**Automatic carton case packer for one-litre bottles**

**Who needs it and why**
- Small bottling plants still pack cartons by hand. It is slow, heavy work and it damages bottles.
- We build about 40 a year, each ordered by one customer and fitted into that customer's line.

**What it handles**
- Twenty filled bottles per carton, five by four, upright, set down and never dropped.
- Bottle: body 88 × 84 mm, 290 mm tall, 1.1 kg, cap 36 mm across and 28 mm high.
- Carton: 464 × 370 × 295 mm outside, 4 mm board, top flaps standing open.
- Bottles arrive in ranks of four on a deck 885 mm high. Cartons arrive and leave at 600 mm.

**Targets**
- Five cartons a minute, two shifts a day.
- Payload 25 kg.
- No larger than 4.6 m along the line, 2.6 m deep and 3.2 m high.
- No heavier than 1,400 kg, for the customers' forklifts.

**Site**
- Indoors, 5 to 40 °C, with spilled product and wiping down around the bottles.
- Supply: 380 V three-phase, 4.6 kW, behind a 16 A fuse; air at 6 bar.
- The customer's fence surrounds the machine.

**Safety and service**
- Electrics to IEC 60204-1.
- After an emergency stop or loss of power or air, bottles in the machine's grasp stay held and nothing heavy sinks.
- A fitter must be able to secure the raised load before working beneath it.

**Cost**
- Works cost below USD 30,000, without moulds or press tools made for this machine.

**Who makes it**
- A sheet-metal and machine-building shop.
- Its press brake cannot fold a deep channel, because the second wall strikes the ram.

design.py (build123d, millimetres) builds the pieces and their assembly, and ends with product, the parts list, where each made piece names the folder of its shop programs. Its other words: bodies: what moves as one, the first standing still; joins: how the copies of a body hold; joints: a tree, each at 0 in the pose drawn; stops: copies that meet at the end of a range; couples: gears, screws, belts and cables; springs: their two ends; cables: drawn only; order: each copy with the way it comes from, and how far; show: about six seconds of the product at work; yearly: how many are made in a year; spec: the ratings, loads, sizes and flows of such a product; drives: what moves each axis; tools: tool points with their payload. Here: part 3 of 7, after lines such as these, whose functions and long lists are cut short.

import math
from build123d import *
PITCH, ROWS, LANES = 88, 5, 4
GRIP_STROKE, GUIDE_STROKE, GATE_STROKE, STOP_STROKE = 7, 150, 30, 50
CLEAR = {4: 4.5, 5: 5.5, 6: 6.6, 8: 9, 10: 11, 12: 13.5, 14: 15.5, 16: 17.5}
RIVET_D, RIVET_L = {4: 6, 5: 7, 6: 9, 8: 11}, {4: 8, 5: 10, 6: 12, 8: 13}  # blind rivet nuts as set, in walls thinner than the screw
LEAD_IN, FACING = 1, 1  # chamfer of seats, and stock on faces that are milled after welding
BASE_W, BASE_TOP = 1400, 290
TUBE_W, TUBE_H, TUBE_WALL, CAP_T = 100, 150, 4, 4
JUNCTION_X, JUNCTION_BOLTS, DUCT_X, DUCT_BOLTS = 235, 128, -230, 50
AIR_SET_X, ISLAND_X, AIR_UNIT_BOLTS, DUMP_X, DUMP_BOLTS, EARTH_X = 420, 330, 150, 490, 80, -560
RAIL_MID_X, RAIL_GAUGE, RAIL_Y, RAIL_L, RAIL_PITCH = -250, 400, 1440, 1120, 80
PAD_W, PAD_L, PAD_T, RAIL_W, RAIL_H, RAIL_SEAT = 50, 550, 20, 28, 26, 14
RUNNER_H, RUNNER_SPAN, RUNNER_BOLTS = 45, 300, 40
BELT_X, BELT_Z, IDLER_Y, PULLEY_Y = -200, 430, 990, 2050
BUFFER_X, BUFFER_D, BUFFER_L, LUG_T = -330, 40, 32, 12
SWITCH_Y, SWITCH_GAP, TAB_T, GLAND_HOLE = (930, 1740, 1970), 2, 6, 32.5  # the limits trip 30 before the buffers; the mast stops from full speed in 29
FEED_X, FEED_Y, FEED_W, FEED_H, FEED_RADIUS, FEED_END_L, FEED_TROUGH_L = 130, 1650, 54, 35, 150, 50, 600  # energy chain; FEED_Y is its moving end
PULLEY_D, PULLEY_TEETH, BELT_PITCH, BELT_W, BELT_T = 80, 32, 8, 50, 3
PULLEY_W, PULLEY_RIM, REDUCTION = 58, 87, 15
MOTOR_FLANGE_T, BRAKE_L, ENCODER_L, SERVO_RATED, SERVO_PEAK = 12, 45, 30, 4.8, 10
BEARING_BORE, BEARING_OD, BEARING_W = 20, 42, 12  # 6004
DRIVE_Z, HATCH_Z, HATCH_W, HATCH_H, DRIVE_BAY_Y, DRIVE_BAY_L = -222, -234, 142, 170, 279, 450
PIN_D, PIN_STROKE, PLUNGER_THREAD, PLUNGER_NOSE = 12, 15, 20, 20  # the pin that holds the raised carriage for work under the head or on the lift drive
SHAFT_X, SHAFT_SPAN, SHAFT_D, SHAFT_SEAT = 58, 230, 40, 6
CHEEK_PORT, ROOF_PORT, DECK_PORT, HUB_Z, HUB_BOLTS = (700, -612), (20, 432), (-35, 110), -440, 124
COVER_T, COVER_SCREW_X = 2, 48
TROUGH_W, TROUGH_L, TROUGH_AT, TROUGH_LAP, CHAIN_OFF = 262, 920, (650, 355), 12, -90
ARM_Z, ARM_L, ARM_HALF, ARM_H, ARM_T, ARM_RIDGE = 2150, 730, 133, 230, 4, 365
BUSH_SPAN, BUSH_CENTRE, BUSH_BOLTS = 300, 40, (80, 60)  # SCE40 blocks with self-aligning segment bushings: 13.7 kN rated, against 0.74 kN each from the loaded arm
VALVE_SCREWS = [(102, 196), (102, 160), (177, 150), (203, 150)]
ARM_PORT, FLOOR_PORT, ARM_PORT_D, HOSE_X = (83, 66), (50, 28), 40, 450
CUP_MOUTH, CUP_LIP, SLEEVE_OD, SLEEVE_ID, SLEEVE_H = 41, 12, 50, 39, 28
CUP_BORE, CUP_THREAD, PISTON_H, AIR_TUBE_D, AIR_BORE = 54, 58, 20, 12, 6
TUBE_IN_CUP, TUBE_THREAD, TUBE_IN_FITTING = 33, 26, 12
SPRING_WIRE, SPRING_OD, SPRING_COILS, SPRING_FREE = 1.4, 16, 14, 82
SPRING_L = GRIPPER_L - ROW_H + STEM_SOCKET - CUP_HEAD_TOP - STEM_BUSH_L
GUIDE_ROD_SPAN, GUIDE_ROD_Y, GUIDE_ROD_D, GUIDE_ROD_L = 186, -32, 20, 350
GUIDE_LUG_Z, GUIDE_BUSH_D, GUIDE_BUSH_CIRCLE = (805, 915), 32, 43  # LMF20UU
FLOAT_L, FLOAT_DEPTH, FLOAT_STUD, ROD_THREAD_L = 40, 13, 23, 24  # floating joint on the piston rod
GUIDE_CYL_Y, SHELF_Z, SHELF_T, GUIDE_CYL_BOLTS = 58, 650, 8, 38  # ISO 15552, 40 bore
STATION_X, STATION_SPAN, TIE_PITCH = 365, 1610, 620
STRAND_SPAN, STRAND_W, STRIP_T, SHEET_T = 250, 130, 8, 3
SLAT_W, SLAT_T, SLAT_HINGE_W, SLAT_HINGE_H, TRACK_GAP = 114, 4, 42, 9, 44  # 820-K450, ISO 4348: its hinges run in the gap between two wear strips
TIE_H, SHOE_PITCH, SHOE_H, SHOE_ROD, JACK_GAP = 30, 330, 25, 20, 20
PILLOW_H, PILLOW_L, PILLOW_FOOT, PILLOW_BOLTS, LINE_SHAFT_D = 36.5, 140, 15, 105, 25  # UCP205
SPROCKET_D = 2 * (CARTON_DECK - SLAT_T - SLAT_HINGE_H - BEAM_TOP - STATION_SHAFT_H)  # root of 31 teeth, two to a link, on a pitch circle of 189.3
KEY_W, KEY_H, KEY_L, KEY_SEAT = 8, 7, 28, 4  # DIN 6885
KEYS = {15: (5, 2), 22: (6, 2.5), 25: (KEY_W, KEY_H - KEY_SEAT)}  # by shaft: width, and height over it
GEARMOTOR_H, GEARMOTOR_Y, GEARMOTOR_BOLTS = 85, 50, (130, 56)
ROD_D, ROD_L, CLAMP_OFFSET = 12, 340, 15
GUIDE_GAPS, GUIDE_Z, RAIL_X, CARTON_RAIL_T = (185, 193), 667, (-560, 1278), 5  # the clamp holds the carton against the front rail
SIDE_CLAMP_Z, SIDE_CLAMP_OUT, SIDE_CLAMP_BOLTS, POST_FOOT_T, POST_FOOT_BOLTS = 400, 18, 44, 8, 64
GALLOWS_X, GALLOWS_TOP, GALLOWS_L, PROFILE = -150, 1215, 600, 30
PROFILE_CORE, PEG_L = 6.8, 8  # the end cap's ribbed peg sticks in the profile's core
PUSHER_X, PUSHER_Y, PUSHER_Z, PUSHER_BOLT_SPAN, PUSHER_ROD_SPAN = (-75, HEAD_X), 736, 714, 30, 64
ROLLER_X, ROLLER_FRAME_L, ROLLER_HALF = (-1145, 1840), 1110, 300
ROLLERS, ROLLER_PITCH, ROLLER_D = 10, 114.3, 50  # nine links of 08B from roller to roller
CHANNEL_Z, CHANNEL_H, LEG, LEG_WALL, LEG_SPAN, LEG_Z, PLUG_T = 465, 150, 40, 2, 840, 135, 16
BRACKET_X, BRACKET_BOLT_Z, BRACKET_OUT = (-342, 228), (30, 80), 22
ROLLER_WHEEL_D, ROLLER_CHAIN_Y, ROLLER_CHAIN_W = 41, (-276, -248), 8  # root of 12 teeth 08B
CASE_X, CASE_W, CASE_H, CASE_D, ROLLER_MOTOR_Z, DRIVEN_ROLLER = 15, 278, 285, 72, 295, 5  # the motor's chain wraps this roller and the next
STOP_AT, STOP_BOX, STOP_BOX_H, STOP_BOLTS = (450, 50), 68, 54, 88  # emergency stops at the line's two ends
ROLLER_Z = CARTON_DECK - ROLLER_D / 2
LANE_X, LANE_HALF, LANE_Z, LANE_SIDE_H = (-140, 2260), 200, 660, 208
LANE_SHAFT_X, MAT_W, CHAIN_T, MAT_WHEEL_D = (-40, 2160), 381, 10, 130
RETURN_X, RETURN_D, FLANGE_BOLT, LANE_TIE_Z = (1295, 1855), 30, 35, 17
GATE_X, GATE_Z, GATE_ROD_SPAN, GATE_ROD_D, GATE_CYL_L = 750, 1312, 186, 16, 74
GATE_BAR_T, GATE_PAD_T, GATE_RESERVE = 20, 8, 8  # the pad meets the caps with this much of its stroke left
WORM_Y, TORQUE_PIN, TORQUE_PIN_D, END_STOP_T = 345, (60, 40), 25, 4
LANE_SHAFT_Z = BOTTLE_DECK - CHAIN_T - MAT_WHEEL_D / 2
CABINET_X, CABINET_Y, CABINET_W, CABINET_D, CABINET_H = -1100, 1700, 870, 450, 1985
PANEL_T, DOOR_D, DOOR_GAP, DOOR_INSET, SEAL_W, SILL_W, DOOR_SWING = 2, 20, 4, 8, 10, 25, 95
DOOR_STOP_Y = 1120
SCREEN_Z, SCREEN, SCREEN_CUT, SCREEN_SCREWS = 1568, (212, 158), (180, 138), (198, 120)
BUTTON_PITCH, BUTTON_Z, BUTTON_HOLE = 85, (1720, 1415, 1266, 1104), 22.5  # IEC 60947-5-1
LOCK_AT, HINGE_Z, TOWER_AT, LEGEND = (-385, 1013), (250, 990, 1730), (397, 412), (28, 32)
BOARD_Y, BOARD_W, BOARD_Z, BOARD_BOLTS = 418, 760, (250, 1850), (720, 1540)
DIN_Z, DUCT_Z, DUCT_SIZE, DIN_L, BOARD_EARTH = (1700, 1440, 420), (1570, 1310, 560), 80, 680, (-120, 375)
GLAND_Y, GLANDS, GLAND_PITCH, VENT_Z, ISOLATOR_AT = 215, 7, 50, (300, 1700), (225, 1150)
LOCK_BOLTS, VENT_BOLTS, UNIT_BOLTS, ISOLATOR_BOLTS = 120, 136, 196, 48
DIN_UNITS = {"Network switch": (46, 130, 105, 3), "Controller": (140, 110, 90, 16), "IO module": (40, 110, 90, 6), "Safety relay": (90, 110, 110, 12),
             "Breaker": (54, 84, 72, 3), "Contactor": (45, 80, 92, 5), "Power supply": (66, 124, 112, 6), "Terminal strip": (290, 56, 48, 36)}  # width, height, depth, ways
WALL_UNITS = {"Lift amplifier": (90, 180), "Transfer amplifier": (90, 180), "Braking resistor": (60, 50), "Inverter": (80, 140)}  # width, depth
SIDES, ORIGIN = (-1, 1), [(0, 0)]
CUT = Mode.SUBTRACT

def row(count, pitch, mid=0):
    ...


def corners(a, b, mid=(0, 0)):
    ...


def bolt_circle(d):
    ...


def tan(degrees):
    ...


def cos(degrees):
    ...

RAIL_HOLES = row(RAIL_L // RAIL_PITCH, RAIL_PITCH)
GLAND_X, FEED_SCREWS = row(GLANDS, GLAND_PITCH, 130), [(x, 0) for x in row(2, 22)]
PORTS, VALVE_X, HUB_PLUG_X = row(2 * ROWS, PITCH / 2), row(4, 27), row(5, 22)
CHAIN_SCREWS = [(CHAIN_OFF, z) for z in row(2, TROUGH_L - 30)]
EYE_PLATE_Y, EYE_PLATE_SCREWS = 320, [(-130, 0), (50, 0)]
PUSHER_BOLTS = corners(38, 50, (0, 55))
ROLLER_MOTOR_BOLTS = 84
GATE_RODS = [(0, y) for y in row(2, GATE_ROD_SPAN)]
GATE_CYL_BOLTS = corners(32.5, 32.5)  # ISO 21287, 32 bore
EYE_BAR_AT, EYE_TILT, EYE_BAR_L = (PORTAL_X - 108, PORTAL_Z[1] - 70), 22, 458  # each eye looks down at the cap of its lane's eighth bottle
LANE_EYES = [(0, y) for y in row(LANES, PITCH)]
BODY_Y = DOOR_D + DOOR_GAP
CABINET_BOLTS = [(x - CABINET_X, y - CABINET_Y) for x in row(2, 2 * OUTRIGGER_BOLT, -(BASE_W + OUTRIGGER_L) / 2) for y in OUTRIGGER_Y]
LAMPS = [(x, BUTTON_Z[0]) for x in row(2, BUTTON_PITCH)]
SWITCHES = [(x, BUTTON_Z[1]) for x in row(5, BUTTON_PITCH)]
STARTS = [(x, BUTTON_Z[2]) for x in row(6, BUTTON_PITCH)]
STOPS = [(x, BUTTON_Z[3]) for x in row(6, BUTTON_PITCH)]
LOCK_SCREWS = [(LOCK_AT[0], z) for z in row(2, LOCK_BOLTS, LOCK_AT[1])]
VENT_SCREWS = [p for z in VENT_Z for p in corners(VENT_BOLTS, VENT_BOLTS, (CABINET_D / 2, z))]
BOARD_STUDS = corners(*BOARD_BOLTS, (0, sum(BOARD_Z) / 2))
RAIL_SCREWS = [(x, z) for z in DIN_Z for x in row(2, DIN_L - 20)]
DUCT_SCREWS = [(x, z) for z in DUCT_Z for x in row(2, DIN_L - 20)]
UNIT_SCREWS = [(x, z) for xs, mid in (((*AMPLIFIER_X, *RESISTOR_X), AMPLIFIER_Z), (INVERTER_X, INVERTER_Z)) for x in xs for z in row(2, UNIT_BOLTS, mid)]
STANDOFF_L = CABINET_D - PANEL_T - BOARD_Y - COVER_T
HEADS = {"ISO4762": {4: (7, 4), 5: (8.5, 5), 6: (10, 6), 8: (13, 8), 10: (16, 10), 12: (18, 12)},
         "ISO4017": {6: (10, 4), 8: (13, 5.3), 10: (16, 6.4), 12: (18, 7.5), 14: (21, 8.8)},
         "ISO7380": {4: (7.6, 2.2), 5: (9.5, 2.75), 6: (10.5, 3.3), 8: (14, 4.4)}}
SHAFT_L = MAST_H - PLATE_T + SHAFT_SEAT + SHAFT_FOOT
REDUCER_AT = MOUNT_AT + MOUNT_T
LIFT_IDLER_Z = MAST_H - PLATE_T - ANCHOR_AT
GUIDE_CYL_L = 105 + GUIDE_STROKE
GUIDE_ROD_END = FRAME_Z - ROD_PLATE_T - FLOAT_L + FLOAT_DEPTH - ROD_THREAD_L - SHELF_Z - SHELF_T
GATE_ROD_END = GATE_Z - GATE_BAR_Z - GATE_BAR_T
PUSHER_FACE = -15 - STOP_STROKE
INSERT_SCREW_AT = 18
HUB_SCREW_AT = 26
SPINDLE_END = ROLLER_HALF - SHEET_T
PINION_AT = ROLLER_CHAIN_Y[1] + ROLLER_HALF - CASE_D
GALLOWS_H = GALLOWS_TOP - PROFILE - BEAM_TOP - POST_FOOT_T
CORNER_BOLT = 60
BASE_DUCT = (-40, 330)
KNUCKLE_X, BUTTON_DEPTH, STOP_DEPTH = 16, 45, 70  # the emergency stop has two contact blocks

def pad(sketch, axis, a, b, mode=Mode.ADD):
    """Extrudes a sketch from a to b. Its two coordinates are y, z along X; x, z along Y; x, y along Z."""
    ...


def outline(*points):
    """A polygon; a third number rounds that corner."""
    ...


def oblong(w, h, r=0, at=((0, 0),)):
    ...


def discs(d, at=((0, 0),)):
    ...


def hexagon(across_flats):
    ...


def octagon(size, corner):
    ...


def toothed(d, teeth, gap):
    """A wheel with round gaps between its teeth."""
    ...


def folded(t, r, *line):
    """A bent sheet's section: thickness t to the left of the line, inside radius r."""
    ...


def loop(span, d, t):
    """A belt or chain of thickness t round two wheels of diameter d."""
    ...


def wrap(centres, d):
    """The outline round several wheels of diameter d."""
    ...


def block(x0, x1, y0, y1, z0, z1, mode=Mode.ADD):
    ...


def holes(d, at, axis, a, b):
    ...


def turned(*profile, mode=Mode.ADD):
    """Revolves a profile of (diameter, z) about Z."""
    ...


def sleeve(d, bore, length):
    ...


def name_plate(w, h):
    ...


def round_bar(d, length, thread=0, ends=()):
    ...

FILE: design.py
def make_lane_eye_tab():
    with BuildPart() as p:
        pad(outline((0, -45), (0, 22), (-98, 22, 6), (-98, -18, 6), (-60, -45, 6)), "Y", -SHEET_T / 2, SHEET_T / 2)
    return p.part


def make_lane_eye_bar():
    with BuildPart() as p:
        pad(oblong(30, EYE_BAR_L), "Z", -TAB_T, 0)
        holes(12, LANE_EYES, "Z", -TAB_T, 0)
    return p.part


def make_gate_bar():
    with BuildPart() as p:
        pad(oblong(50, LANES * PITCH - 20), "Z", 0, GATE_BAR_T)
        holes(8, GATE_RODS, "Z", 0, GATE_BAR_T)
        Hole(10 / 2)  # M10 x 1.25 piston rod
    return p.part


def make_gate_pad():
    with BuildPart() as p:
        pad(oblong(50, LANES * PITCH - 20, 4), "Z", -GATE_PAD_T, 0)
    return p.part


# ======== Cabinet

def make_cabinet_floor():
    with BuildPart() as p:
        block(-CABINET_W / 2, CABINET_W / 2, BODY_Y, CABINET_D, 0, SHEET_T)
        holes(CLEAR[8], CABINET_BOLTS, "Z", 0, SHEET_T)
        holes(GLAND_HOLE, [(x, GLAND_Y) for x in GLAND_X], "Z", 0, SHEET_T)  # M32 glands
    return p.part


def make_cabinet_roof():
    with BuildPart() as p:
        block(-CABINET_W / 2, CABINET_W / 2, BODY_Y, CABINET_D, -PANEL_T, 0)
        holes(BUTTON_HOLE, [TOWER_AT], "Z", -PANEL_T, 0)
    return p.part


def cabinet_side(right):
    with BuildPart() as p:
        pad(folded(PANEL_T, 2, (0, CABINET_D), (0, BODY_Y), (SILL_W, BODY_Y)), "Z", SHEET_T, CABINET_H - PANEL_T)
        if right:
            mirror(about=Plane.YZ, mode=Mode.REPLACE)
        else:
            pad(oblong(124, 124, 2, [(CABINET_D / 2, z) for z in VENT_Z]), "X", 0, PANEL_T, CUT)
            holes(CLEAR[4], VENT_SCREWS + corners(ISOLATOR_BOLTS, ISOLATOR_BOLTS, ISOLATOR_AT), "X", 0, PANEL_T)
            holes(12, [ISOLATOR_AT], "X", 0, PANEL_T)
    return p.part


def make_cabinet_left():
    return cabinet_side(False)


def make_cabinet_right():
    return cabinet_side(True)


def make_cabinet_back():
    with BuildPart() as p:
        block(*row(2, CABINET_W - 2 * PANEL_T), -PANEL_T, 0, SHEET_T, CABINET_H - PANEL_T)
    return p.part


def make_cabinet_sill():
    with BuildPart() as p:
        block(*row(2, CABINET_W - 2 * SILL_W), 0, PANEL_T, 0, SILL_W)
    return p.part


def make_door():
    # the reliefs at its corners are welded shut
    half, low, top, relief = CABINET_W / 2 - DOOR_INSET, SHEET_T + DOOR_INSET, CABINET_H - DOOR_INSET, 6
    with BuildPart() as p:
        pad(folded(PANEL_T, 2, (-half, DOOR_D), (-half, 0), (half, 0), (half, DOOR_D)), "Z", low + relief, top - relief)
        pad(folded(PANEL_T, 2, (DOOR_D, top), (0, top), (0, low), (DOOR_D, low)), "X", relief - half, half - relief)
        pad(oblong(*SCREEN_CUT, 2, [(0, SCREEN_Z)]), "Y", 0, PANEL_T, CUT)
        holes(BUTTON_HOLE, LAMPS + SWITCHES + STARTS + STOPS + [LOCK_AT], "Y", 0, PANEL_T)
        holes(CLEAR[4], corners(*SCREEN_SCREWS, (0, SCREEN_Z)) + LOCK_SCREWS, "Y", 0, PANEL_T)
    return p.part


def make_door_stop():
    """Welded inside the base, it keeps the open door out of the mast's path."""
    hinge_x, hinge_in = CABINET_X + CABINET_W / 2 + KNUCKLE_X, DOOR_D + DOOR_GAP / 2
    face = hinge_x + hinge_in / cos(DOOR_SWING - 90) + (CABINET_Y + hinge_in - DOOR_STOP_Y) * tan(DOOR_SWING - 90) + BASE_W / 2 - TUBE_W
    with BuildPart() as p:
        pad(outline((0, -80), (face + 30, -50, 10), (face + 30, 50, 10), (face, 50), (face, -10, 6), (0, -10)), "Y", 0, LUG_T)
    return p.part


def make_door_plate():
    return name_plate(418, 307)


def make_board_standoff():
    return round_bar(20, STANDOFF_L, 8, (1,))


def make_mounting_board():
    with BuildPart() as p:
        block(-BOARD_W / 2, BOARD_W / 2, 0, COVER_T, *BOARD_Z)
        holes(CLEAR[8], BOARD_STUDS, "Y", 0, COVER_T)
        holes(CLEAR[6], [BOARD_EARTH], "Y", 0, COVER_T)
        holes(RIVET_D[4], RAIL_SCREWS + DUCT_SCREWS + UNIT_SCREWS, "Y", 0, COVER_T)
    return p.part


# ======== Bought: fasteners

def screw(name):
    standard, size = name.split(" M")
    d, length = map(int, size.split("x"))
    across, high = HEADS.get(standard, {}).get(d, (0, 0))
    with BuildPart() as p:
        pad(discs(d), "Z", -length, 0)
        if standard == "ISO4017":
            pad(hexagon(across), "Z", 0, high)
        elif standard == "ISO4762":
            pad(discs(across), "Z", 0, high)
        elif standard == "ISO7380":
            turned((0, 0), (across, 0), (across, 0.2 * high), (0.85 * across, 0.55 * high), (0.5 * across, high), (0, high))
        elif standard == "ISO10642":
            turned((0, 0), (2.24 * d, 0), (d, -0.62 * d), (0, -0.62 * d))
        if standard != "ISO4017":
            pad(hexagon((0.75 if standard == "ISO4762" else 0.5) * d), "Z", high - 0.4 * d, high, CUT)
    return p.part


def nut(d, across, high):
    with BuildPart() as p:
        pad(hexagon(across), "Z", 0, high)
        Hole(d / 2)
    return p.part


def lock_nut(d, across, high):
    with BuildPart() as p:
        pad(hexagon(across), "Z", 0, high)
        turned((0, high), (0.94 * across, high), (0.8 * across, high + 0.3 * d), (0, high + 0.3 * d))
        Hole(d / 2)
    return p.part


def rivet_nut(d):
    # its flush head and the bulge behind the wall are left off
    with BuildPart() as p:
        pad(discs(RIVET_D[d]), "Z", -RIVET_L[d], 0)
        Hole(d / 2)
    return p.part


def make_dowel():
    with BuildPart() as p:
        pad(discs(10), "Z", 0, 30)
        chamfer(p.edges().filter_by(GeomType.CIRCLE), 1)
    return p.part


def make_key():
    with BuildPart() as p:
        with BuildSketch(Plane.XZ.offset(KEY_SEAT - LINE_SHAFT_D / 2)):
            SlotOverall(KEY_L, KEY_W, rotation=90)
        extrude(amount=-KEY_H)
    return p.part


def keyed_bore(d, a, b):
    width, high = KEYS[d]
    holes(d, ORIGIN, "Z", a, b)
    block(-width / 2, width / 2, 0, d / 2 + high + 0.3, a, b, CUT)


def fitted_key(d, a, b):
    width, high = KEYS[d]
    block(-width / 2, width / 2, 0, d / 2 + high, a, b)


# ======== Bought: feet

def make_machine_pad():
    with BuildPart() as p:
        pad(oblong(150, 150, 6), "Z", 0, 45)
        loft([Plane.XY.offset(45) * oblong(150, 150, 6), Plane.XY.offset(66) * oblong(56, 56, 6)])
        turned((0, 60), (52, 60), (52, 84), (40, 92), (0, 92))
        holes(24, ORIGIN, "Z", 50, 92)
    return p.part


def make_machine_stud():
    return round_bar(24, 150)


def make_round_foot():
    with BuildPart() as p:
        turned((0, 0), (105, 0), (105, 12, 4), (50, 26), (36, 38), (16, 38), (16, 20), (0, 20))
    return p.part


def make_foot_stud():
    with BuildPart() as p:
        pad(discs(16), "Z", 20, 195)
        pad(hexagon(22), "Z", 38, 52)
    return p.part


def make_castor():
    top = LEG_Z - PLUG_T
    with BuildPart() as p:
        pad(outline((-42, 34, 6), (-18, 34, 6), (28, top - 10), (-34, top - 10)), "Y", -21, 21)
        block(-80, 40, -17, 17, 0, top - 15, CUT)
        pad(discs(10, [(-30, 50)]), "Y", -24, 24)
        pad(discs(62), "Z", top - 10, top)
        pad(discs(16), "Z", top, top + 25)
    return p.part


def make_castor_wheel():
    with BuildPart() as p:
        turned((10, -16), (100, -16, 8), (100, 16, 8), (10, 16))
    return p.part


# ======== Bought: guides and belt drives

def make_profile_rail():
    at = [(0, y) for y in RAIL_HOLES]
    with BuildPart() as p:
        block(-RAIL_W / 2, RAIL_W / 2, -RAIL_L / 2, RAIL_L / 2, 0, RAIL_H)
        pad(oblong(8, 8, at=[(s * RAIL_W / 2, 14) for s in SIDES]), "Y", -RAIL_L / 2, RAIL_L / 2, CUT)
        holes(CLEAR[8], at, "Z", 0, RAIL_H)
        holes(14, at, "Z", RAIL_SEAT, RAIL_H)
    return p.part


def make_runner_block():
    with BuildPart() as p:
        block(-30, 30, -35, 35, 6, RUNNER_H)
        block(-29, 29, -49, 49, 7, RUNNER_H - 2)  # end seals
        block(-RAIL_W / 2 - 0.04, RAIL_W / 2 + 0.04, -49, 49, 0, RAIL_H + 0.04, CUT)
        pad(oblong(7.9, 7.9, at=[(s * RAIL_W / 2, 14) for s in SIDES]), "Y", -49, 49)  # ball rows
        holes(8, corners(RUNNER_BOLTS, RUNNER_BOLTS), "Z", RUNNER_H - 12, RUNNER_H)
    return p.part


def make_lift_shaft():
    with BuildPart() as p:
        pad(discs(SHAFT_D - 0.02), "Z", 0, SHAFT_L)
        chamfer(p.edges().filter_by(GeomType.CIRCLE), 1)
        holes(12, ORIGIN, "Z", SHAFT_L - 30, SHAFT_L)
    return p.part


def make_bushing_block():
    with BuildPart() as p:
        pad(outline((BUSH_CENTRE, -51), (BUSH_CENTRE, 51), (-20, 51), (-20, 31), (-38, 20), (-38, -20), (-20, -31), (-20, -51)), "Z", -45, 45)
        Hole(SHAFT_D / 2 + 0.02)
        holes(8.6, corners(*BUSH_BOLTS), "X", -20, BUSH_CENTRE)
    return p.part


def make_buffer():
    with BuildPart() as p:
        turned((0, -10), (8, -10), (8, 0), (BUFFER_D, 0), (BUFFER_D - 6, BUFFER_L), (0, BUFFER_L))
    return p.part


def barrel_sensor():
    """M12 x 1, its face at z = 0 and its plug behind."""
    with BuildPart() as p:
        turned((0, 0), (12, 0), (12, -45), (9, -45), (9, -55), (0, -55))
    return p.part


def pulley(drive):
    with BuildPart() as p:
        pad(toothed(PULLEY_D, PULLEY_TEETH, 5), "Z", -PULLEY_W / 2, PULLEY_W / 2)
        for z in row(2, PULLEY_W - 2):
            pad(discs(PULLEY_RIM), "Z", z - 1, z + 1)
        keyed_bore(drive["shaft"], -PULLEY_W / 2, PULLEY_W / 2)
    return p.part


def make_end_washer():
    return sleeve(34, 8.4, 3)


def reducer(drive):
    end = drive["length"]
    with BuildPart() as p:
        pad(discs(drive["pilot"] - 0.02), "Z", -7, 0)
        chamfer(p.edges().sort_by(Axis.Z)[0], LEAD_IN)
        pad(oblong(drive["size"], drive["size"], 8), "Z", 0, 20)
        pad(discs(drive["size"] - 5), "Z", 20, end - 30)
        pad(oblong(max(drive["size"], drive["flange"]), max(drive["size"], drive["flange"]), 8), "Z", end - 30, end)
        turned((0, -7), (35.1, -7), (35.1, 26.9), (72, 26.9), (72, 47.1), (50, 47.1), (50, 79.9), (16.1, 79.9), (16.1, 84.9), (44, 84.9), (44, end - 5),
               (drive["spigot"], end - 5), (drive["spigot"], end), (0, end), mode=CUT)
        holes(drive["bolt"], bolt_circle(drive["circle"]), "Z", 0, 18)
        holes(drive["motor_bolt"], bolt_circle(drive["motor_circle"]), "Z", end - 18, end)
    return p.part


def reducer_output(drive):
    tip, shoulder = 2 - PULLEY_W / 2, PULLEY_W / 2
    with BuildPart() as p:
        turned((0, tip), (drive["shaft"] - 2, tip), (drive["shaft"], tip + 1), (drive["shaft"], shoulder), (35, shoulder), (35, REDUCER_AT + 27),
               (70, REDUCER_AT + 27), (70, REDUCER_AT + 47), (24.4, REDUCER_AT + 47), (24.4, REDUCER_AT + 35.5), (0, REDUCER_AT + 35.5))
        fitted_key(drive["shaft"], tip + 5, shoulder - 5)
        holes(8, ORIGIN, "Z", tip, tip + 24)
    return p.part


def reducer_input(drive):
    end = drive["length"] - 8
    with BuildPart() as p:
        turned((0, 36), (24, 36), (24, 79.8), (16, 79.8), (16, 85), (40, 85), (40, end), (drive["motor_shaft"], end), (drive["motor_shaft"], end - 34), (0, end - 34))
    return p.part


def servo_section(drive):
    return octagon(drive["flange"], 0.32 * drive["flange"])


def servo(drive):
    size, end = drive["flange"], drive["stack"]
    with BuildPart() as p:
        pad(discs(drive["spigot"] - 0.02), "Z", -3, 0)
        pad(oblong(size, size, 6), "Z", 0, MOTOR_FLANGE_T)
        pad(servo_section(drive), "Z", MOTOR_FLANGE_T, end)
        pad(discs(26, [(0, end - 25)]), "Y", size / 2, size / 2 + 22)  # power socket
        bore = drive["motor_shaft"] + 0.1
        turned((0, -3), (bore, -3), (bore, 19.9), (size / 2 + 1, 19.9), (size / 2 + 1, end - 14.9), (bore, end - 14.9), (bore, end), (0, end), mode=CUT)
        holes(CLEAR[drive["motor_bolt"]], bolt_circle(drive["motor_circle"]), "Z", 0, MOTOR_FLANGE_T)
    return p.part


def servo_rotor(drive):
    with BuildPart() as p:
        pad(discs(drive["motor_shaft"]), "Z", -40, drive["stack"] + BRAKE_L + 10)
        pad(discs(drive["flange"] / 2), "Z", 20, drive["stack"] - 15)
    return p.part


def brake(drive):
    with BuildPart() as p:
        pad(servo_section(drive), "Z", 0, BRAKE_L)
        Hole(drive["motor_shaft"] / 2 + 0.2)
    return p.part


def encoder(drive):
    d = 0.75 * drive["flange"]
    with BuildPart() as p:
        turned((26, 0), (d, 0), (d, ENCODER_L, 5), (0, ENCODER_L), (0, 14), (26, 14))
        pad(discs(16, [(0, 13)]), "Y", d / 2 - 3, d / 2 + 16)  # signal socket
    return p.part


def band(span, d, t, width):
    # teeth and links are left off, and the timing belts' two ends, which meet in the clamp, are drawn as one
    with BuildPart() as p:
        pad(loop(span, d, t), "Y", -width / 2, width / 2)
    return p.part


def make_lift_belt():
    return band(LIFT_IDLER_Z - DRIVE_Z, PULLEY_D, BELT_T, BELT_W)


def make_transfer_belt():
    return band(PULLEY_Y - IDLER_Y, PULLEY_D, BELT_T, BELT_W)

def make_bearing_inner():
    return sleeve(27, BEARING_BORE, BEARING_W)


def make_bearing_outer():
    return sleeve(BEARING_OD, 27.1, BEARING_W)


def make_cable_chain():
    # its links are drawn as one piece
    end = TROUGH_L / 2 - 30
    with BuildPart() as p:
        block(0, 26, -19, 19, -end, end)
        block(3, 23, -15, 15, -end, end, CUT)
        pad(oblong(40, 8, at=[(0, z) for z in row(25, 33)]), "X", 17, 26, CUT)  # between the links
        block(0, 3, -19, 19, -end - 25, end + 25)
        holes(CLEAR[5], [(0, z) for _, z in CHAIN_SCREWS], "X", 0, 3)
    return p.part


def make_feed_end():
    with BuildPart() as p:
        pad(oblong(FEED_END_L, FEED_H, 4, [(0, FEED_H / 2)]), "X", -FEED_W / 2, FEED_W / 2)
        pad(oblong(FEED_W - 16, FEED_END_L), "Z", SHEET_T, FEED_H, CUT)
        holes(CLEAR[5], FEED_SCREWS, "Z", 0, SHEET_T)
    return p.part


def make_lock_plunger():
    with BuildPart() as p:
        pad(discs(PLUNGER_THREAD), "Z", -PLUNGER_NOSE, 0)
        pad(hexagon(24), "Z", 0, PIN_STROKE + 10)
        Hole(PIN_D / 2 + 0.03)
        holes(16, ORIGIN, "Z", 2, PIN_STROKE + 7)
    return p.part


def make_lock_pin():
    knob = 2 * PIN_STROKE + 10
    with BuildPart() as p:
        turned((0, -PLUNGER_NOSE), (PIN_D - 2, -PLUNGER_NOSE), (PIN_D, 1 - PLUNGER_NOSE), (PIN_D, knob), (20, knob), (20, knob + 10), (33, knob + 14), (33, knob + 22, 4), (0, knob + 22))
        pad(discs(15.9), "Z", PIN_STROKE + 2, PIN_STROKE + 7)
    return p.part


# ======== Bought: pneumatics

def make_grip_sleeve():
    return sleeve(SLEEVE_OD, SLEEVE_ID, SLEEVE_H)


def o_ring(bore, cord):
    with BuildPart() as p:
        Torus((bore + cord) / 2, cord / 2)
    return p.part


def make_stem_spring():
    return sleeve(SPRING_OD, SPRING_OD - 2 * SPRING_WIRE, SPRING_L)


def make_stem_fitting():
    with BuildPart() as p:
        pad(hexagon(17), "Z", 0, 16)
        pad(discs(13), "Z", 16, 30)
        holes(AIR_TUBE_D, ORIGIN, "Z", 0, TUBE_IN_FITTING)
        Hole(3)
    return p.part


def push_in(thread, deep, hose):
    with BuildPart() as p:
        pad(discs(thread), "Z", -deep, 0)
        pad(hexagon(hose + 7), "Z", 0, 8)
        pad(discs(hose + 6), "Z", 8, 18)
        holes(hose, ORIGIN, "Z", 5, 18)
        Hole(thread / 2 - 1.2)
    return p.part


def make_port_fitting():
    return push_in(5, 6, 6)


def make_inlet_fitting():
    return push_in(12, 10, 12)


def make_gallery_plug():
    with BuildPart() as p:
        turned((0, -11), (24, -11), (24, 0), (29, 0), (29, 4), (0, 4))
        pad(hexagon(12), "Z", -4, 4, CUT)
    return p.part


def make_grip_valve():
    with BuildPart() as p:
        block(90, 215, 0, 32, 140, 206)
        block(60, 90, 4, 28, 160, 200)  # solenoids
        pad(discs(40, [(150, 22)]), "Z", 85, 140)  # regulator
        holes(4, VALVE_SCREWS, "Y", 0, 10)
    return p.part


def make_grommet():
    with BuildPart() as p:
        turned((32, -3), (46, -3), (46, 0), (ARM_PORT_D, 0), (ARM_PORT_D, ARM_T), (42, ARM_T), (42, ARM_T + 1), (38, ARM_T + 4), (32, ARM_T + 4))
    return p.part


def make_guide_cylinder():
    with BuildPart() as p:
        pad(oblong(50, 50, 9), "Z", 0, GUIDE_CYL_L)
        for z in (0, GUIDE_CYL_L - 32):
            pad(oblong(54, 54, 5), "Z", z, z + 32)
            pad(discs(16, [(0, z + 16)]), "X", 27, 45)  # flow controls with pilot check valves in the G1/4 ports: without air the frame stays where it is
        holes(40, ORIGIN, "Z", 40, 65 + GUIDE_STROKE)
        holes(16.1, ORIGIN, "Z", 65, GUIDE_CYL_L)
        holes(6, corners(GUIDE_CYL_BOLTS, GUIDE_CYL_BOLTS), "Z", 0, 16)
    return p.part


def piston_rod(bore, start, thick, rod, shoulder, thread, tip):
    with BuildPart() as p:
        turned((0, start), (bore - 0.1, start), (bore - 0.1, start + thick), (rod, start + thick), (rod, shoulder), (thread, shoulder), (thread, shoulder + tip), (0, shoulder + tip))
    return p.part


def make_guide_piston():
    return piston_rod(40, 40, 25, 16, GUIDE_ROD_END, 12, ROD_THREAD_L)


def make_floating_joint():
    # its stud floats 0.75 sideways and tilts 5 degrees; drawn in one piece
    with BuildPart() as p:
        pad(hexagon(19), "Z", -FLOAT_L, 0)
        pad(discs(31), "Z", FLOAT_DEPTH - FLOAT_L, -6)
        pad(discs(12), "Z", 0, FLOAT_STUD)
        holes(12, ORIGIN, "Z", -FLOAT_L, FLOAT_DEPTH - FLOAT_L)
    return p.part


def flanged_bush(bore, d, length, flange_d, flange_t, bolts=()):
    with BuildPart() as p:
        turned((bore, flange_t), (flange_d, flange_t), (flange_d, 0), (d, 0), (d, flange_t - length + 0.5), (d - 1, flange_t - length), (bore, flange_t - length))
        if bolts:
            holes(CLEAR[5], bolts, "Z", 0, flange_t)
            holes(9, bolts, "Z", flange_t - 5, flange_t)
    return p.part


def make_guide_bushing():
    return flanged_bush(GUIDE_ROD_D + 0.05, GUIDE_BUSH_D - 0.02, 42, 54, 8, bolt_circle(GUIDE_BUSH_CIRCLE))


def make_guide_rod():
    with BuildPart() as p:
        pad(discs(GUIDE_ROD_D), "Z", -GUIDE_ROD_L, 0)
        chamfer(p.edges().filter_by(GeomType.CIRCLE), 1)
    return p.part


def make_gate_cylinder():
    with BuildPart() as p:
        pad(oblong(47, 47, 6), "Z", 0, GATE_CYL_L)
        holes(32, ORIGIN, "Z", 14, 26 + GATE_STROKE)
        holes(12.1, ORIGIN, "Z", 26, GATE_CYL_L)
        holes(6, GATE_CYL_BOLTS, "Z", 0, 16)
    return p.part


def make_gate_piston():
    return piston_rod(32, 14, 12, 12, GATE_ROD_END, 10, 19)


def make_gate_bush():
    return flanged_bush(GATE_ROD_D + 0.08, 20.045, 25, 28, 3)


def stud_rod(d, length, stud):
    with BuildPart() as p:
        turned((0, -stud), (8, -stud), (8, 0), (d, 0), (d, length - 1), (d - 2, length), (0, length))
    return p.part


def make_gate_rod():
    return stud_rod(GATE_ROD_D, 220, 16)


def make_pusher():
    with BuildPart() as p:
        pad(oblong(93, 42, 3, [(0, 21)]), "Y", 0, 104)
        holes(25, [(0, 21)], "Y", 12, 22 + STOP_STROKE)
        holes(12.1, [(0, 21)], "Y", 0, 12)
        holes(16.1, [(x, 21) for x in row(2, PUSHER_ROD_SPAN)], "Y", 0, 104)
        holes(CLEAR[6], PUSHER_BOLTS, "Z", 0, 42)
    return p.part


def make_pusher_ram():
    with BuildPart() as p:
        pad(oblong(91, 38, 3), "Y", PUSHER_FACE, PUSHER_FACE + 10)
        pad(discs(16, [(x, 0) for x in row(2, PUSHER_ROD_SPAN)]), "Y", PUSHER_FACE + 10, 50)
        pad(discs(12), "Y", PUSHER_FACE + 10, 12)
        pad(discs(24.9), "Y", 12, 22)
        holes(6, [(x, 0) for x in row(2, PUSHER_BOLT_SPAN)], "Y", PUSHER_FACE, PUSHER_FACE + 10)
    return p.part


def make_valve_island():
    with BuildPart() as p:
        pad(oblong(170, 70, 4), "Z", 0, 8)
        block(-62, 62, -35, 35, 8, 30)
        pad(oblong(22, 90, 2, [(x, 0) for x in VALVE_X]), "Z", 30, 65)
        holes(CLEAR[6], [(x, 0) for x in row(2, AIR_UNIT_BOLTS)], "Z", 0, 8)
    return p.part


def make_dump_valve():
    with BuildPart() as p:
        pad(oblong(DUMP_BOLTS + 20, 50, 4), "Z", 0, 8)
        pad(oblong(56, 60, 4), "Z", 8, 70)
        pad(oblong(30, 36, 2), "Z", 70, 110)  # solenoid
        pad(discs(22, [(0, 45)]), "Y", -55, -30)  # silencer
        holes(CLEAR[6], [(x, 0) for x in row(2, DUMP_BOLTS)], "Z", 0, 8)
    return p.part


def make_air_set():
    with BuildPart() as p:
        pad(oblong(170, 50, 4), "Z", 0, 8)
        block(-60, 60, -25, -21, 8, 190)
        block(-60, 60, -21, 35, 135, 190)
        pad(discs(44, [(x, 7) for x in row(2, 60)]), "Z", 40, 135)  # bowls
        pad(discs(36, [(-30, 7)]), "Z", 190, 235)  # regulator knob
        pad(discs(42, [(-30, 162)]), "Y", 35, 55)  # gauge
        holes(20.96, [(7, 162)], "X", 44, 60)  # G1/2 inlet
        holes(CLEAR[6], [(x, 0) for x in row(2, AIR_UNIT_BOLTS)], "Z", 0, 8)
    return p.part


# ======== Bought: conveyor parts

def make_pillow_block():
    with BuildPart() as p:
        block(*row(2, PILLOW_L), -PILLOW_H, PILLOW_FOOT - PILLOW_H, -19, 19)
        pad(outline((-42, -25), (42, -25), (30, 15), (-30, 15)), "Z", -10, 10)
        pad(discs(70), "Z", -14, 14)
        pad(discs(7), "Y", 30, 46)  # grease nipple
        turned((0, -20), (36, -20), (36, -7.55), (44.1, -7.55), (44.1, 7.55), (36, 7.55), (36, 20), (0, 20), mode=CUT)
        pad(oblong(19, 13, 6, [(x, 0) for x in row(2, PILLOW_BOLTS)]), "Y", -PILLOW_H, 0, CUT)
    return p.part


def make_flange_bearing():
    with BuildPart() as p:
        with BuildSketch(Plane.XY.offset(-16)):
            Circle(34)
            SlotCenterToCenter(2 * math.sqrt(2) * FLANGE_BOLT, 32)
        extrude(amount=13)
        pad(discs(66), "Z", -16, 11)
        turned((0, -20), (36, -20), (36, -7.55), (44.1, -7.55), (44.1, 7.55), (36, 7.55), (36, 20), (0, 20), mode=CUT)
        holes(16, [(x, 0) for x in row(2, 2 * math.sqrt(2) * FLANGE_BOLT)], "Z", -16, 0)
    return p.part


def make_bearing_insert():
    with BuildPart() as p:
        turned((LINE_SHAFT_D, -14), (34, -14), (34, -7.5), (44, -7.5), (44, 7.5), (34, 7.5), (34, 23), (LINE_SHAFT_D, 23))
        holes(6, [(0, INSERT_SCREW_AT)], "Y", 0, 17)
    return p.part


def sprocket(d, teeth, gap):
    with BuildPart() as p:
        pad(toothed(d, teeth, gap), "Z", -18, 18)
        pad(discs(50), "Z", 18, 34)
        keyed_bore(LINE_SHAFT_D, -18, 34)
        holes(6, [(0, HUB_SCREW_AT)], "X", 0, 25)
    return p.part


def make_slat_sprocket():
    # the tips of its teeth, which stand between the chain's hinges, are left off
    return sprocket(SPROCKET_D, 31, 9)


def make_mat_sprocket():
    return sprocket(MAT_WHEEL_D, 16, 12)


def top_chain(span, d, t, width, pitch):
    # its links are drawn as one band, without the sag of the return run between its supports
    pad(loop(span, d, t), "Y", -width / 2, width / 2)
    pad(oblong(2, 0.6 * t, at=[(x, d / 2 + t) for x in row(int(span / pitch), pitch)]), "Y", -width / 2, width / 2, CUT)


def make_slat_chain():
    with BuildPart() as p:
        top_chain(STATION_SPAN, SPROCKET_D + 2 * SLAT_HINGE_H, SLAT_T, SLAT_W, 38.1)
        pad(loop(STATION_SPAN, SPROCKET_D, SLAT_HINGE_H), "Y", *row(2, SLAT_HINGE_W))
    return p.part


def make_return_shoe():
    half = [(18, -SHOE_ROD / 2), (18, 5), (45, 5), (45, SHOE_H - 10), (20, SHOE_H, 40)]
    with BuildPart() as p:
        pad(outline(*half, *[(-c[0], *c[1:]) for c in half[::-1]]), "Y", *row(2, STRAND_W))
        pad(oblong(20, 6, 2, [(0, y) for y in row(2, STRAND_W - 6)]), "Z", SHOE_H, SHOE_H + 6)  # rims
        pad(oblong(SHOE_ROD, SHOE_ROD), "Y", *row(2, STRAND_W), CUT)
    return p.part


def make_mat_chain():
    with BuildPart() as p:
        top_chain(LANE_SHAFT_X[1] - LANE_SHAFT_X[0], MAT_WHEEL_D, CHAIN_T, MAT_W, 25.4)
    return p.part


def motor_body(d, start, cowl, end, at=(0, 0)):
    """A finned induction motor along Z, with its fan cowl and grille."""
    with BuildSketch() as fins:
        with Locations(at):
            Circle(d / 2 - 10)
            with PolarLocations(d / 2 - 8, 24):
                Rectangle(12, 4)
    pad(fins.sketch, "Z", start, cowl)
    pad(discs(d, [at]), "Z", cowl, end - 16)
    loft([Plane.XY.offset(end - 16) * discs(d, [at]), Plane.XY.offset(end) * discs(d - 26, [at])])
    grille = [(at[0] + u, at[1] + v) for u in row(8, 13) for v in row(8, 13) if 12 < math.hypot(u, v) < d / 2 - 24]
    pad(oblong(9, 9, at=grille), "Z", end - 12, end, CUT)


def make_station_motor():
    with BuildPart() as p:
        turned((0, -42), (80, -42), (150, -22, 10), (150, 55), (0, 55))
        motor_body(140, 55, 185, 255)
        block(-48, 48, -GEARMOTOR_H, -40, -35, 40)
        block(-78, 78, -GEARMOTOR_H, 12 - GEARMOTOR_H, -42, 42)
        pad(oblong(84, 84, 8, [(0, 125)]), "X", 55, 118)  # terminal box
        pad(oblong(90, 90, 8, [(0, 125)]), "X", 106, 112)
        turned((0, -42), (22.1, -42), (22.1, -15.1), (90, -15.1), (90, 15.1), (0, 15.1), mode=CUT)
        holes(CLEAR[8], corners(*GEARMOTOR_BOLTS), "Y", -GEARMOTOR_H, 12 - GEARMOTOR_H)
        holes(24, corners(*GEARMOTOR_BOLTS), "Y", 12 - GEARMOTOR_H, GEARMOTOR_H)
    return p.part


def make_station_motor_shaft():
    with BuildPart() as p:
        turned((0, -88), (22, -88), (22, -15), (88, -15), (88, 15), (0, 15))
        fitted_key(22, -84, -58)
    return p.part


def make_coupling():
    with BuildPart() as p:
        turned((0, -35), (56, -35), (56, -12), (66, -12), (66, 12), (56, 12), (56, 35), (0, 35))
        keyed_bore(22, -35, -1)
        keyed_bore(LINE_SHAFT_D, 1, 35)
        holes(6, [(0, s * HUB_SCREW_AT) for s in SIDES], "X", 0, 28)
    return p.part


def make_worm_motor():
    """Size 63 worm box with its motor upright and a torque arm toward the conveyor."""
    pin = (TORQUE_PIN[0] - LANE_SHAFT_X[0], TORQUE_PIN[1] + LANE_Z - LANE_SHAFT_Z)
    with BuildPart() as p:
        pad(oblong(174, 144, 16, [(-15, 0)]), "Y", -52, 52)
        pad(discs(110), "Y", -55, -52)
        pad(outline((-45, -40), (pin[0] - 14, pin[1] - 22, 10), (pin[0] + 24, pin[1] + 8, 10), (45, 40), (-20, 50)), "Y", -60, -55)
        pad(discs(80, [(-63, 0)]), "Z", 72, 150)
        pad(discs(160, [(-63, 0)]), "Z", 150, 175)
        motor_body(160, 175, 350, 445, (-63, 0))
        pad(oblong(90, 90, 8, [(-63, 250)]), "Y", 65, 125)  # terminal box
        holes(40.1, ORIGIN, "Y", -60, 52)
        holes(102, ORIGIN, "Y", -15.1, 15.1)
        holes(CLEAR[8], [pin], "Y", -60, -55)
    return p.part


def make_worm_wheel():
    with BuildPart() as p:
        pad(discs(40), "Z", -56, 56)
        pad(discs(100), "Z", -15, 15)
        keyed_bore(LINE_SHAFT_D, -56, 56)
    return p.part


def roller(motor):
    with BuildPart() as p:
        pad(discs(ROLLER_D), "Y", ROLLER_CHAIN_Y[1] + 10, SPINDLE_END - 6)
        pad(discs(32), "Y", 6 - SPINDLE_END, 0)
        for y in ROLLER_CHAIN_Y:
            pad(toothed(ROLLER_WHEEL_D, 12, 7), "Y", y - 3.5, y + 3.5)
        holes(12.1, ORIGIN, "Y", -SPINDLE_END, SPINDLE_END)
        if motor:
            holes(ROLLER_D - 3, ORIGIN, "Y", 40, 270)
    return p.part


def spindle(motor):
    with BuildPart() as p:
        pad(discs(12), "Y", -SPINDLE_END, SPINDLE_END)
        if motor:
            pad(discs(ROLLER_D - 6), "Y", 45, 265)
        for s in SIDES:
            pad(discs(17), "Y", *sorted((s * SPINDLE_END, s * (SPINDLE_END - 5.8))))
            holes(8, ORIGIN, "Y", s * SPINDLE_END, s * (SPINDLE_END - 18))
    return p.part


def make_roller_chain():
    return band(ROLLER_PITCH, ROLLER_WHEEL_D, ROLLER_CHAIN_W, ROLLER_CHAIN_W)


def make_drive_chain():
    wheels = [(ROLLER_PITCH / 2, 0), (-ROLLER_PITCH / 2, 0), (0, ROLLER_MOTOR_Z - ROLLER_Z)]
    with BuildPart() as p:
        pad(wrap(wheels, ROLLER_WHEEL_D + 2 * ROLLER_CHAIN_W), "Y", *row(2, ROLLER_CHAIN_W))
        pad(wrap(wheels, ROLLER_WHEEL_D), "Y", *row(2, ROLLER_CHAIN_W), CUT)
    return p.part


def make_roller_motor():
    with BuildPart() as p:
        pad(oblong(104, 104, 8), "Z", 0, 75)
        motor_body(116, 75, 190, 245)
        turned((0, 0), (15.1, 0), (15.1, 19.9), (62, 19.9), (62, 40.1), (0, 40.1), mode=CUT)
        holes(8, corners(ROLLER_MOTOR_BOLTS, ROLLER_MOTOR_BOLTS), "Z", 0, 18)
    return p.part


def make_roller_motor_shaft():
    with BuildPart() as p:
        turned((0, PINION_AT - 20), (15, PINION_AT - 20), (15, 20), (60, 20), (60, 40), (0, 40))
        fitted_key(15, PINION_AT - 18, PINION_AT + 2)
    return p.part


def make_pinion():
    with BuildPart() as p:
        pad(toothed(ROLLER_WHEEL_D, 12, 7), "Z", -3.5, 3.5)
        pad(discs(32), "Z", -19, 0)
        keyed_bore(15, -19, 3.5)
        holes(6, [(0, -12)], "X", 0, 16)
    return p.part


def make_guide_bracket():
    eye = GUIDE_Z - CHANNEL_Z
    with BuildPart() as p:
        pad(outline((-26, 0, 5), (26, 0, 5), (32, 135), (18, 160), (-18, 160), (-32, 135)), "Y", -40, 0)
        pad(outline((-40, 0), (-14, 0), (-40, 120)), "X", -32, 32, CUT)
        pad(oblong(28, 100, 8, [(0, 62)]), "Y", -40, -8, CUT)
        pad(discs(34, [(0, -BRACKET_OUT)]), "Z", 160, eye + 22)
        holes(ROD_D + 0.1, [(0, eye)], "Y", -40, 0)
        holes(8, [(0, -BRACKET_OUT)], "Z", eye, eye + 22)
        holes(CLEAR[6], [(0, z) for z in BRACKET_BOLT_Z], "Y", -8, 0)
    return p.part


def make_star_knob():
    with BuildPart() as p:
        turned((0, 0), (8, 0), (8, 20), (20, 20), (24, 28), (0, 28))
        pad(toothed(46, 6, 12), "Z", 28, 42)
    return p.part


def make_bracket_rod():
    return stud_rod(ROD_D, 150, 10)


def make_guide_profile():
    with BuildPart() as p:
        block(-ROLLER_FRAME_L / 2, ROLLER_FRAME_L / 2, -20, -5, -35, 35)
        pad(oblong(4, 4, at=[(-20, z) for z in row(2, 24)]), "X", -ROLLER_FRAME_L / 2, ROLLER_FRAME_L / 2, CUT)
        holes(8, [(x, 0) for x in BRACKET_X], "Y", -20, -7)
    return p.part


def make_green_guide():
    with BuildPart() as p:
        pad(outline((0, -40, 3), (0, 40, 3), (-18, 40), (-18, 35), (-5, 35), (-5, -35), (-18, -35), (-18, -40)), "X", -ROLLER_FRAME_L / 2, ROLLER_FRAME_L / 2)
    return p.part


def make_cross_clamp():
    with BuildPart() as p:
        pad(discs(26), "Z", -14, 14)
        pad(discs(26, [(CLAMP_OFFSET, 0)]), "Y", -14, 14)
        block(-26, 0, -7, 7, -9, 9)
        block(CLAMP_OFFSET, CLAMP_OFFSET + 26, -9, 9, -7, 7)
        Hole(ROD_D / 2)
        holes(ROD_D, [(CLAMP_OFFSET, 0)], "Y", -14, 14)
        block(-26, 0, -0.75, 0.75, -14, 14, CUT)
        block(CLAMP_OFFSET, CLAMP_OFFSET + 26, -14, 14, -0.75, 0.75, CUT)
    return p.part


def make_side_clamp():
    with BuildPart() as p:
        pad(oblong(66, 36, 16), "Y", -8, 0)
        pad(oblong(26, 32, 8, [(0, -16)]), "Z", -20, 24)
        holes(ROD_D, [(0, -SIDE_CLAMP_OUT)], "Z", -15, 24)
        block(-0.75, 0.75, -32, -SIDE_CLAMP_OUT, -15, 24, CUT)
        holes(CLEAR[6], [(x, 0) for x in row(2, SIDE_CLAMP_BOLTS)], "Y", -8, 0)
    return p.part


def slotted_profile():
    with BuildSketch() as sketch:
        RectangleRounded(PROFILE, PROFILE, 2)
        with PolarLocations(PROFILE / 2, 4):
            Rectangle(6, 8, mode=CUT)
    return sketch.sketch


def make_gallows_post():
    with BuildPart() as p:
        pad(slotted_profile(), "Z", 0, GALLOWS_H)
        Hole(8 / 2)
        holes(5, [(0, GALLOWS_H - CORNER_BOLT)], "Y", 0, PROFILE)
    return p.part


def make_gallows_arm():
    with BuildPart() as p:
        pad(slotted_profile(), "Y", -PROFILE / 2, GALLOWS_L - PROFILE / 2)
        Hole(CLEAR[8] / 2)
        holes(PROFILE_CORE, ORIGIN, "Y", -PROFILE / 2, PEG_L + 1 - PROFILE / 2)
        holes(5, [(0, PROFILE / 2 + CORNER_BOLT)], "Z", -PROFILE, 0)
        holes(5, [(EYE_PLATE_Y + y, z) for y, z in EYE_PLATE_SCREWS], "X", 0, PROFILE)
    return p.part


def make_profile_cap():
    with BuildPart() as p:
        pad(oblong(PROFILE, PROFILE, 2), "Z", 0, CAP_T)
        pad(discs(PROFILE_CORE + 0.05), "Z", -PEG_L, 0)
    return p.part


def make_corner_bracket():
    with BuildPart() as p:
        pad(outline((0, 0), (80, 0), (80, -8), (26, -26, 60), (8, -80), (0, -80)), "X", -14, 14)
        block(-10, 10, 6, 80, -80, -6, CUT)
        holes(CLEAR[5], [(0, CORNER_BOLT)], "Z", -6, 0)
        holes(CLEAR[5], [(0, -CORNER_BOLT)], "Y", 0, 6)
    return p.part


# ======== Bought: electrics

def make_junction_box():
    with BuildPart() as p:
        pad(oblong(110, 76, 6), "Z", 0, 46)
        pad(oblong(113, 79, 7), "Z", 46, 58)
        pad(oblong(144, 20, 6), "Z", 0, 8)
        pad(oblong(104, 70, 4), "Z", 3, 55, CUT)
        holes(20, [(0, 28)], "X", -60, 60)
        holes(20, [(0, 28)], "Y", 0, 40)
        pad(oblong(60, 30), "Z", 3, 40)  # terminals
        holes(CLEAR[6], [(x, 0) for x in row(2, JUNCTION_BOLTS)], "Z", 0, 8)
    return p.part


def make_earth_lug():
    with BuildPart() as p:
        pad(oblong(13, 24, 6, [(0, -5)]), "Z", 0, 1.5)
        pad(discs(7, [(0, 4)]), "Y", -26, -12)
        Hole(CLEAR[6] / 2)
    return p.part


def make_sensor_hub():
    with BuildPart() as p:
        pad(oblong(140, 32, 4), "Z", 0, 18)
        pad(discs(15, [(x, 0) for x in HUB_PLUG_X]), "Z", 18, 48)  # M12 plugs
        holes(4, [(x, 0) for x in row(2, HUB_BOLTS)], "Z", 0, 10)
    return p.part


def duct(start, end, w, h, fixings, hole):
    """Slotted trunking along X, open toward +Z."""
    with BuildPart() as p:
        block(start, end, *row(2, w), 0, h)
        block(start, end, *row(2, w - 4), 2, h, CUT)
        pad(oblong(6, h, at=[(x, h / 2 + 10) for x in row(int((end - start) / 25), 25, (start + end) / 2)]), "Y", *row(2, w), CUT)
        holes(hole, [(x, 0) for x in fixings], "Z", 0, 2)
    return p.part


def make_base_duct():
    return duct(*BASE_DUCT, 40, 45, row(2, DUCT_BOLTS), CLEAR[6])


def make_duct_lid():
    with BuildPart() as p:
        block(*BASE_DUCT, -22, 22, 40, 47)
        block(*BASE_DUCT, -20, 20, 40, 45, CUT)
    return p.part


def make_wiring_duct():
    return duct(-DIN_L / 2, DIN_L / 2, DUCT_SIZE, DUCT_SIZE, row(2, DIN_L - 20), CLEAR[4])


def make_din_rail():
    half = [(13.5, 0), (13.5, 6.5), (17.5, 6.5), (17.5, 7.5), (12.5, 7.5), (12.5, 1)]  # EN 60715, 35 x 7.5
    with BuildPart() as p:
        pad(outline(*half, *[(-y, z) for y, z in half[::-1]]), "X", -DIN_L / 2, DIN_L / 2)
        holes(CLEAR[4], [(x, 0) for x in row(2, DIN_L - 20)], "Z", 0, 1)
    return p.part


def din_unit(name):
    """A housing on the rail, with a row of terminals on each shoulder."""
    w, h, d, ways = DIN_UNITS[name]
    with BuildPart() as p:
        block(-w / 2, w / 2, -h / 2, h / 2, 4, 0.7 * d)
        block(-w / 2, w / 2, -0.28 * h, 0.28 * h, 0.7 * d, d)
        block(-w / 2, w / 2, -17.5, 17.5, 6.5, 7.5, CUT)
        block(-w / 2, w / 2, -16.8, 16.8, 4, 6.5, CUT)
        holes(4.2, [(x, y) for x in row(ways, w / ways) for y in row(2, 0.8 * h)], "Z", 0.7 * d - 6, d)
    return p.part


def wall_unit(name):
    """A drive on a finned heat sink, with its display and plugs in front."""
    w, d = WALL_UNITS[name]
    with BuildPart() as p:
        pad(oblong(w, 210, 3), "Z", 0, 4)
        pad(oblong(w, 180, 3), "Z", 4, d)
        pad(oblong(4, 34, at=[(x, 25) for x in row(int(w / 10) - 1, 10)]), "Y", -90, 90, CUT)
        pad(oblong(w / 2, 30, 2, [(0, y) for y in row(3, 60)]), "Z", d, d + 8)
        holes(CLEAR[4], [(0, y) for y in row(2, UNIT_BOLTS)], "Z", 0, 4)
    return p.part


def make_isolator():
    with BuildPart() as p:
        pad(oblong(60, 60, 4), "Z", -PANEL_T - 70, -PANEL_T)
        pad(oblong(6, 6), "Z", -PANEL_T, 12)
        holes(4, corners(ISOLATOR_BOLTS, ISOLATOR_BOLTS), "Z", -PANEL_T - 12, -PANEL_T)
    return p.part


def make_isolator_handle():
    with BuildPart() as p:
        pad(oblong(66, 66, 5), "Z", 0, 6)
        pad(discs(50), "Z", 6, 22)
        pad(oblong(12, 54, 4), "Z", 22, 38)
        pad(oblong(6.1, 6.1), "Z", 0, 14, CUT)
        holes(CLEAR[4], corners(ISOLATOR_BOLTS, ISOLATOR_BOLTS), "Z", 0, 6)
    return p.part


def make_touch_panel():
    with BuildPart() as p:
        pad(oblong(*SCREEN, 6), "Z", 0, 10)
        pad(oblong(SCREEN_CUT[0] - 2, SCREEN_CUT[1] - 2, 2), "Z", -35, 0)
        pad(oblong(150, 104), "Z", 7, 10, CUT)
        holes(4, corners(*SCREEN_SCREWS), "Z", 0, 8)
    return p.part


def make_touch_glass():
    with BuildPart() as p:
        pad(oblong(150, 104), "Z", 7, 9)
    return p.part


def button_body(deep):
    with BuildPart() as p:
        turned((0, -deep), (20, -deep), (20, -16), (22, -16), (22, 0), (31, 0), (29, 12), (24, 12), (24, 6), (0, 6))
        pad(oblong(*LEGEND, 2, [(0, LEGEND[1] / 2)]), "Z", 0, PANEL_T)  # legend plate
    return p.part


def button_cap():
    with BuildPart() as p:
        turned((0, 6), (24, 6), (24, 19, 4), (0, 19))
    return p.part


def make_selector_knob():
    with BuildPart() as p:
        pad(discs(24), "Z", 6, 15)
        pad(oblong(8, 34, 3), "Z", 15, 30)
    return p.part


def make_stop_mushroom():
    with BuildPart() as p:
        turned((0, 6), (24, 6), (24, 20), (42, 20), (42, 34, 9), (0, 34))
    return p.part


def make_stop_box():
    with BuildPart() as p:
        pad(oblong(STOP_BOX, STOP_BOX, 6), "Z", 0, STOP_BOX_H)
        pad(oblong(STOP_BOLTS + 16, 20, 6), "Z", 0, 8)
        pad(discs(31), "Z", STOP_BOX_H, STOP_BOX_H + 12)
        holes(24, ORIGIN, "Z", STOP_BOX_H + 6, STOP_BOX_H + 12)
        holes(CLEAR[5], [(x, 0) for x in row(2, STOP_BOLTS)], "Z", 0, 8)
    return p.part


def make_door_lock():
    with BuildPart() as p:
        pad(oblong(36, 152, 6), "Z", 0, 9)
        pad(discs(16, [(0, 58)]), "Z", 9, 13)
        pad(discs(22), "Z", 0.1 - BODY_Y - PANEL_T, 0)
        holes(4, [(0, y) for y in row(2, LOCK_BOLTS)], "Z", 0, 8)
        Hole(14.1 / 2)
    return p.part


def make_lock_handle():
    with BuildPart() as p:
        pad(oblong(20, 104, 5, [(0, -10)]), "Z", 9.1, 15)
        pad(discs(14), "Z", -BODY_Y - PANEL_T, 9.1)
        pad(oblong(8, 8), "Z", -BODY_Y - PANEL_T - 3.5, -BODY_Y - PANEL_T)  # the square that turns the cam
        holes(6, ORIGIN, "Z", -BODY_Y - PANEL_T - 3.5, -12)
    return p.part


def make_door_seal():
    """The door's rim squeezes it from 6 to 4 along its middle."""
    w, h = (size - 2 * DOOR_INSET - PANEL_T for size in (CABINET_W, CABINET_H - SHEET_T))
    with BuildPart() as p:
        pad(oblong(w + SEAL_W, h + SEAL_W), "Y", -1.5 * DOOR_GAP, 0)
        pad(oblong(w - SEAL_W, h - SEAL_W), "Y", -1.5 * DOOR_GAP, 0, CUT)
    return p.part


def make_lock_cam():
    with BuildPart() as p:
        pad(oblong(44, 20, 5, [(-10, 0)]), "Z", -4, 0)
        pad(oblong(8.1, 8.1), "Z", -4, 0, CUT)
        for s in SIDES:
            pad(outline((2 * s, 0), (10 * s, 0), (10 * s, -3)), "X", -32, -14, CUT)  # ramps draw the door onto its seal
    return p.part


def make_hinge_pin():
    with BuildPart() as p:
        pad(discs(14, [(KNUCKLE_X, 0)]), "Z", -40, 0)
        block(0, KNUCKLE_X, 3, 14, -40, 0)
        pad(discs(8, [(KNUCKLE_X, 0)]), "Z", 0, 25)
    return p.part


def make_hinge_socket():
    with BuildPart() as p:
        pad(discs(14, [(KNUCKLE_X, 0)]), "Z", 0, 40)
        block(-DOOR_INSET, KNUCKLE_X, -16, -4, 0, 40)
        holes(8.2, [(KNUCKLE_X, 0)], "Z", 0, 27)
    return p.part
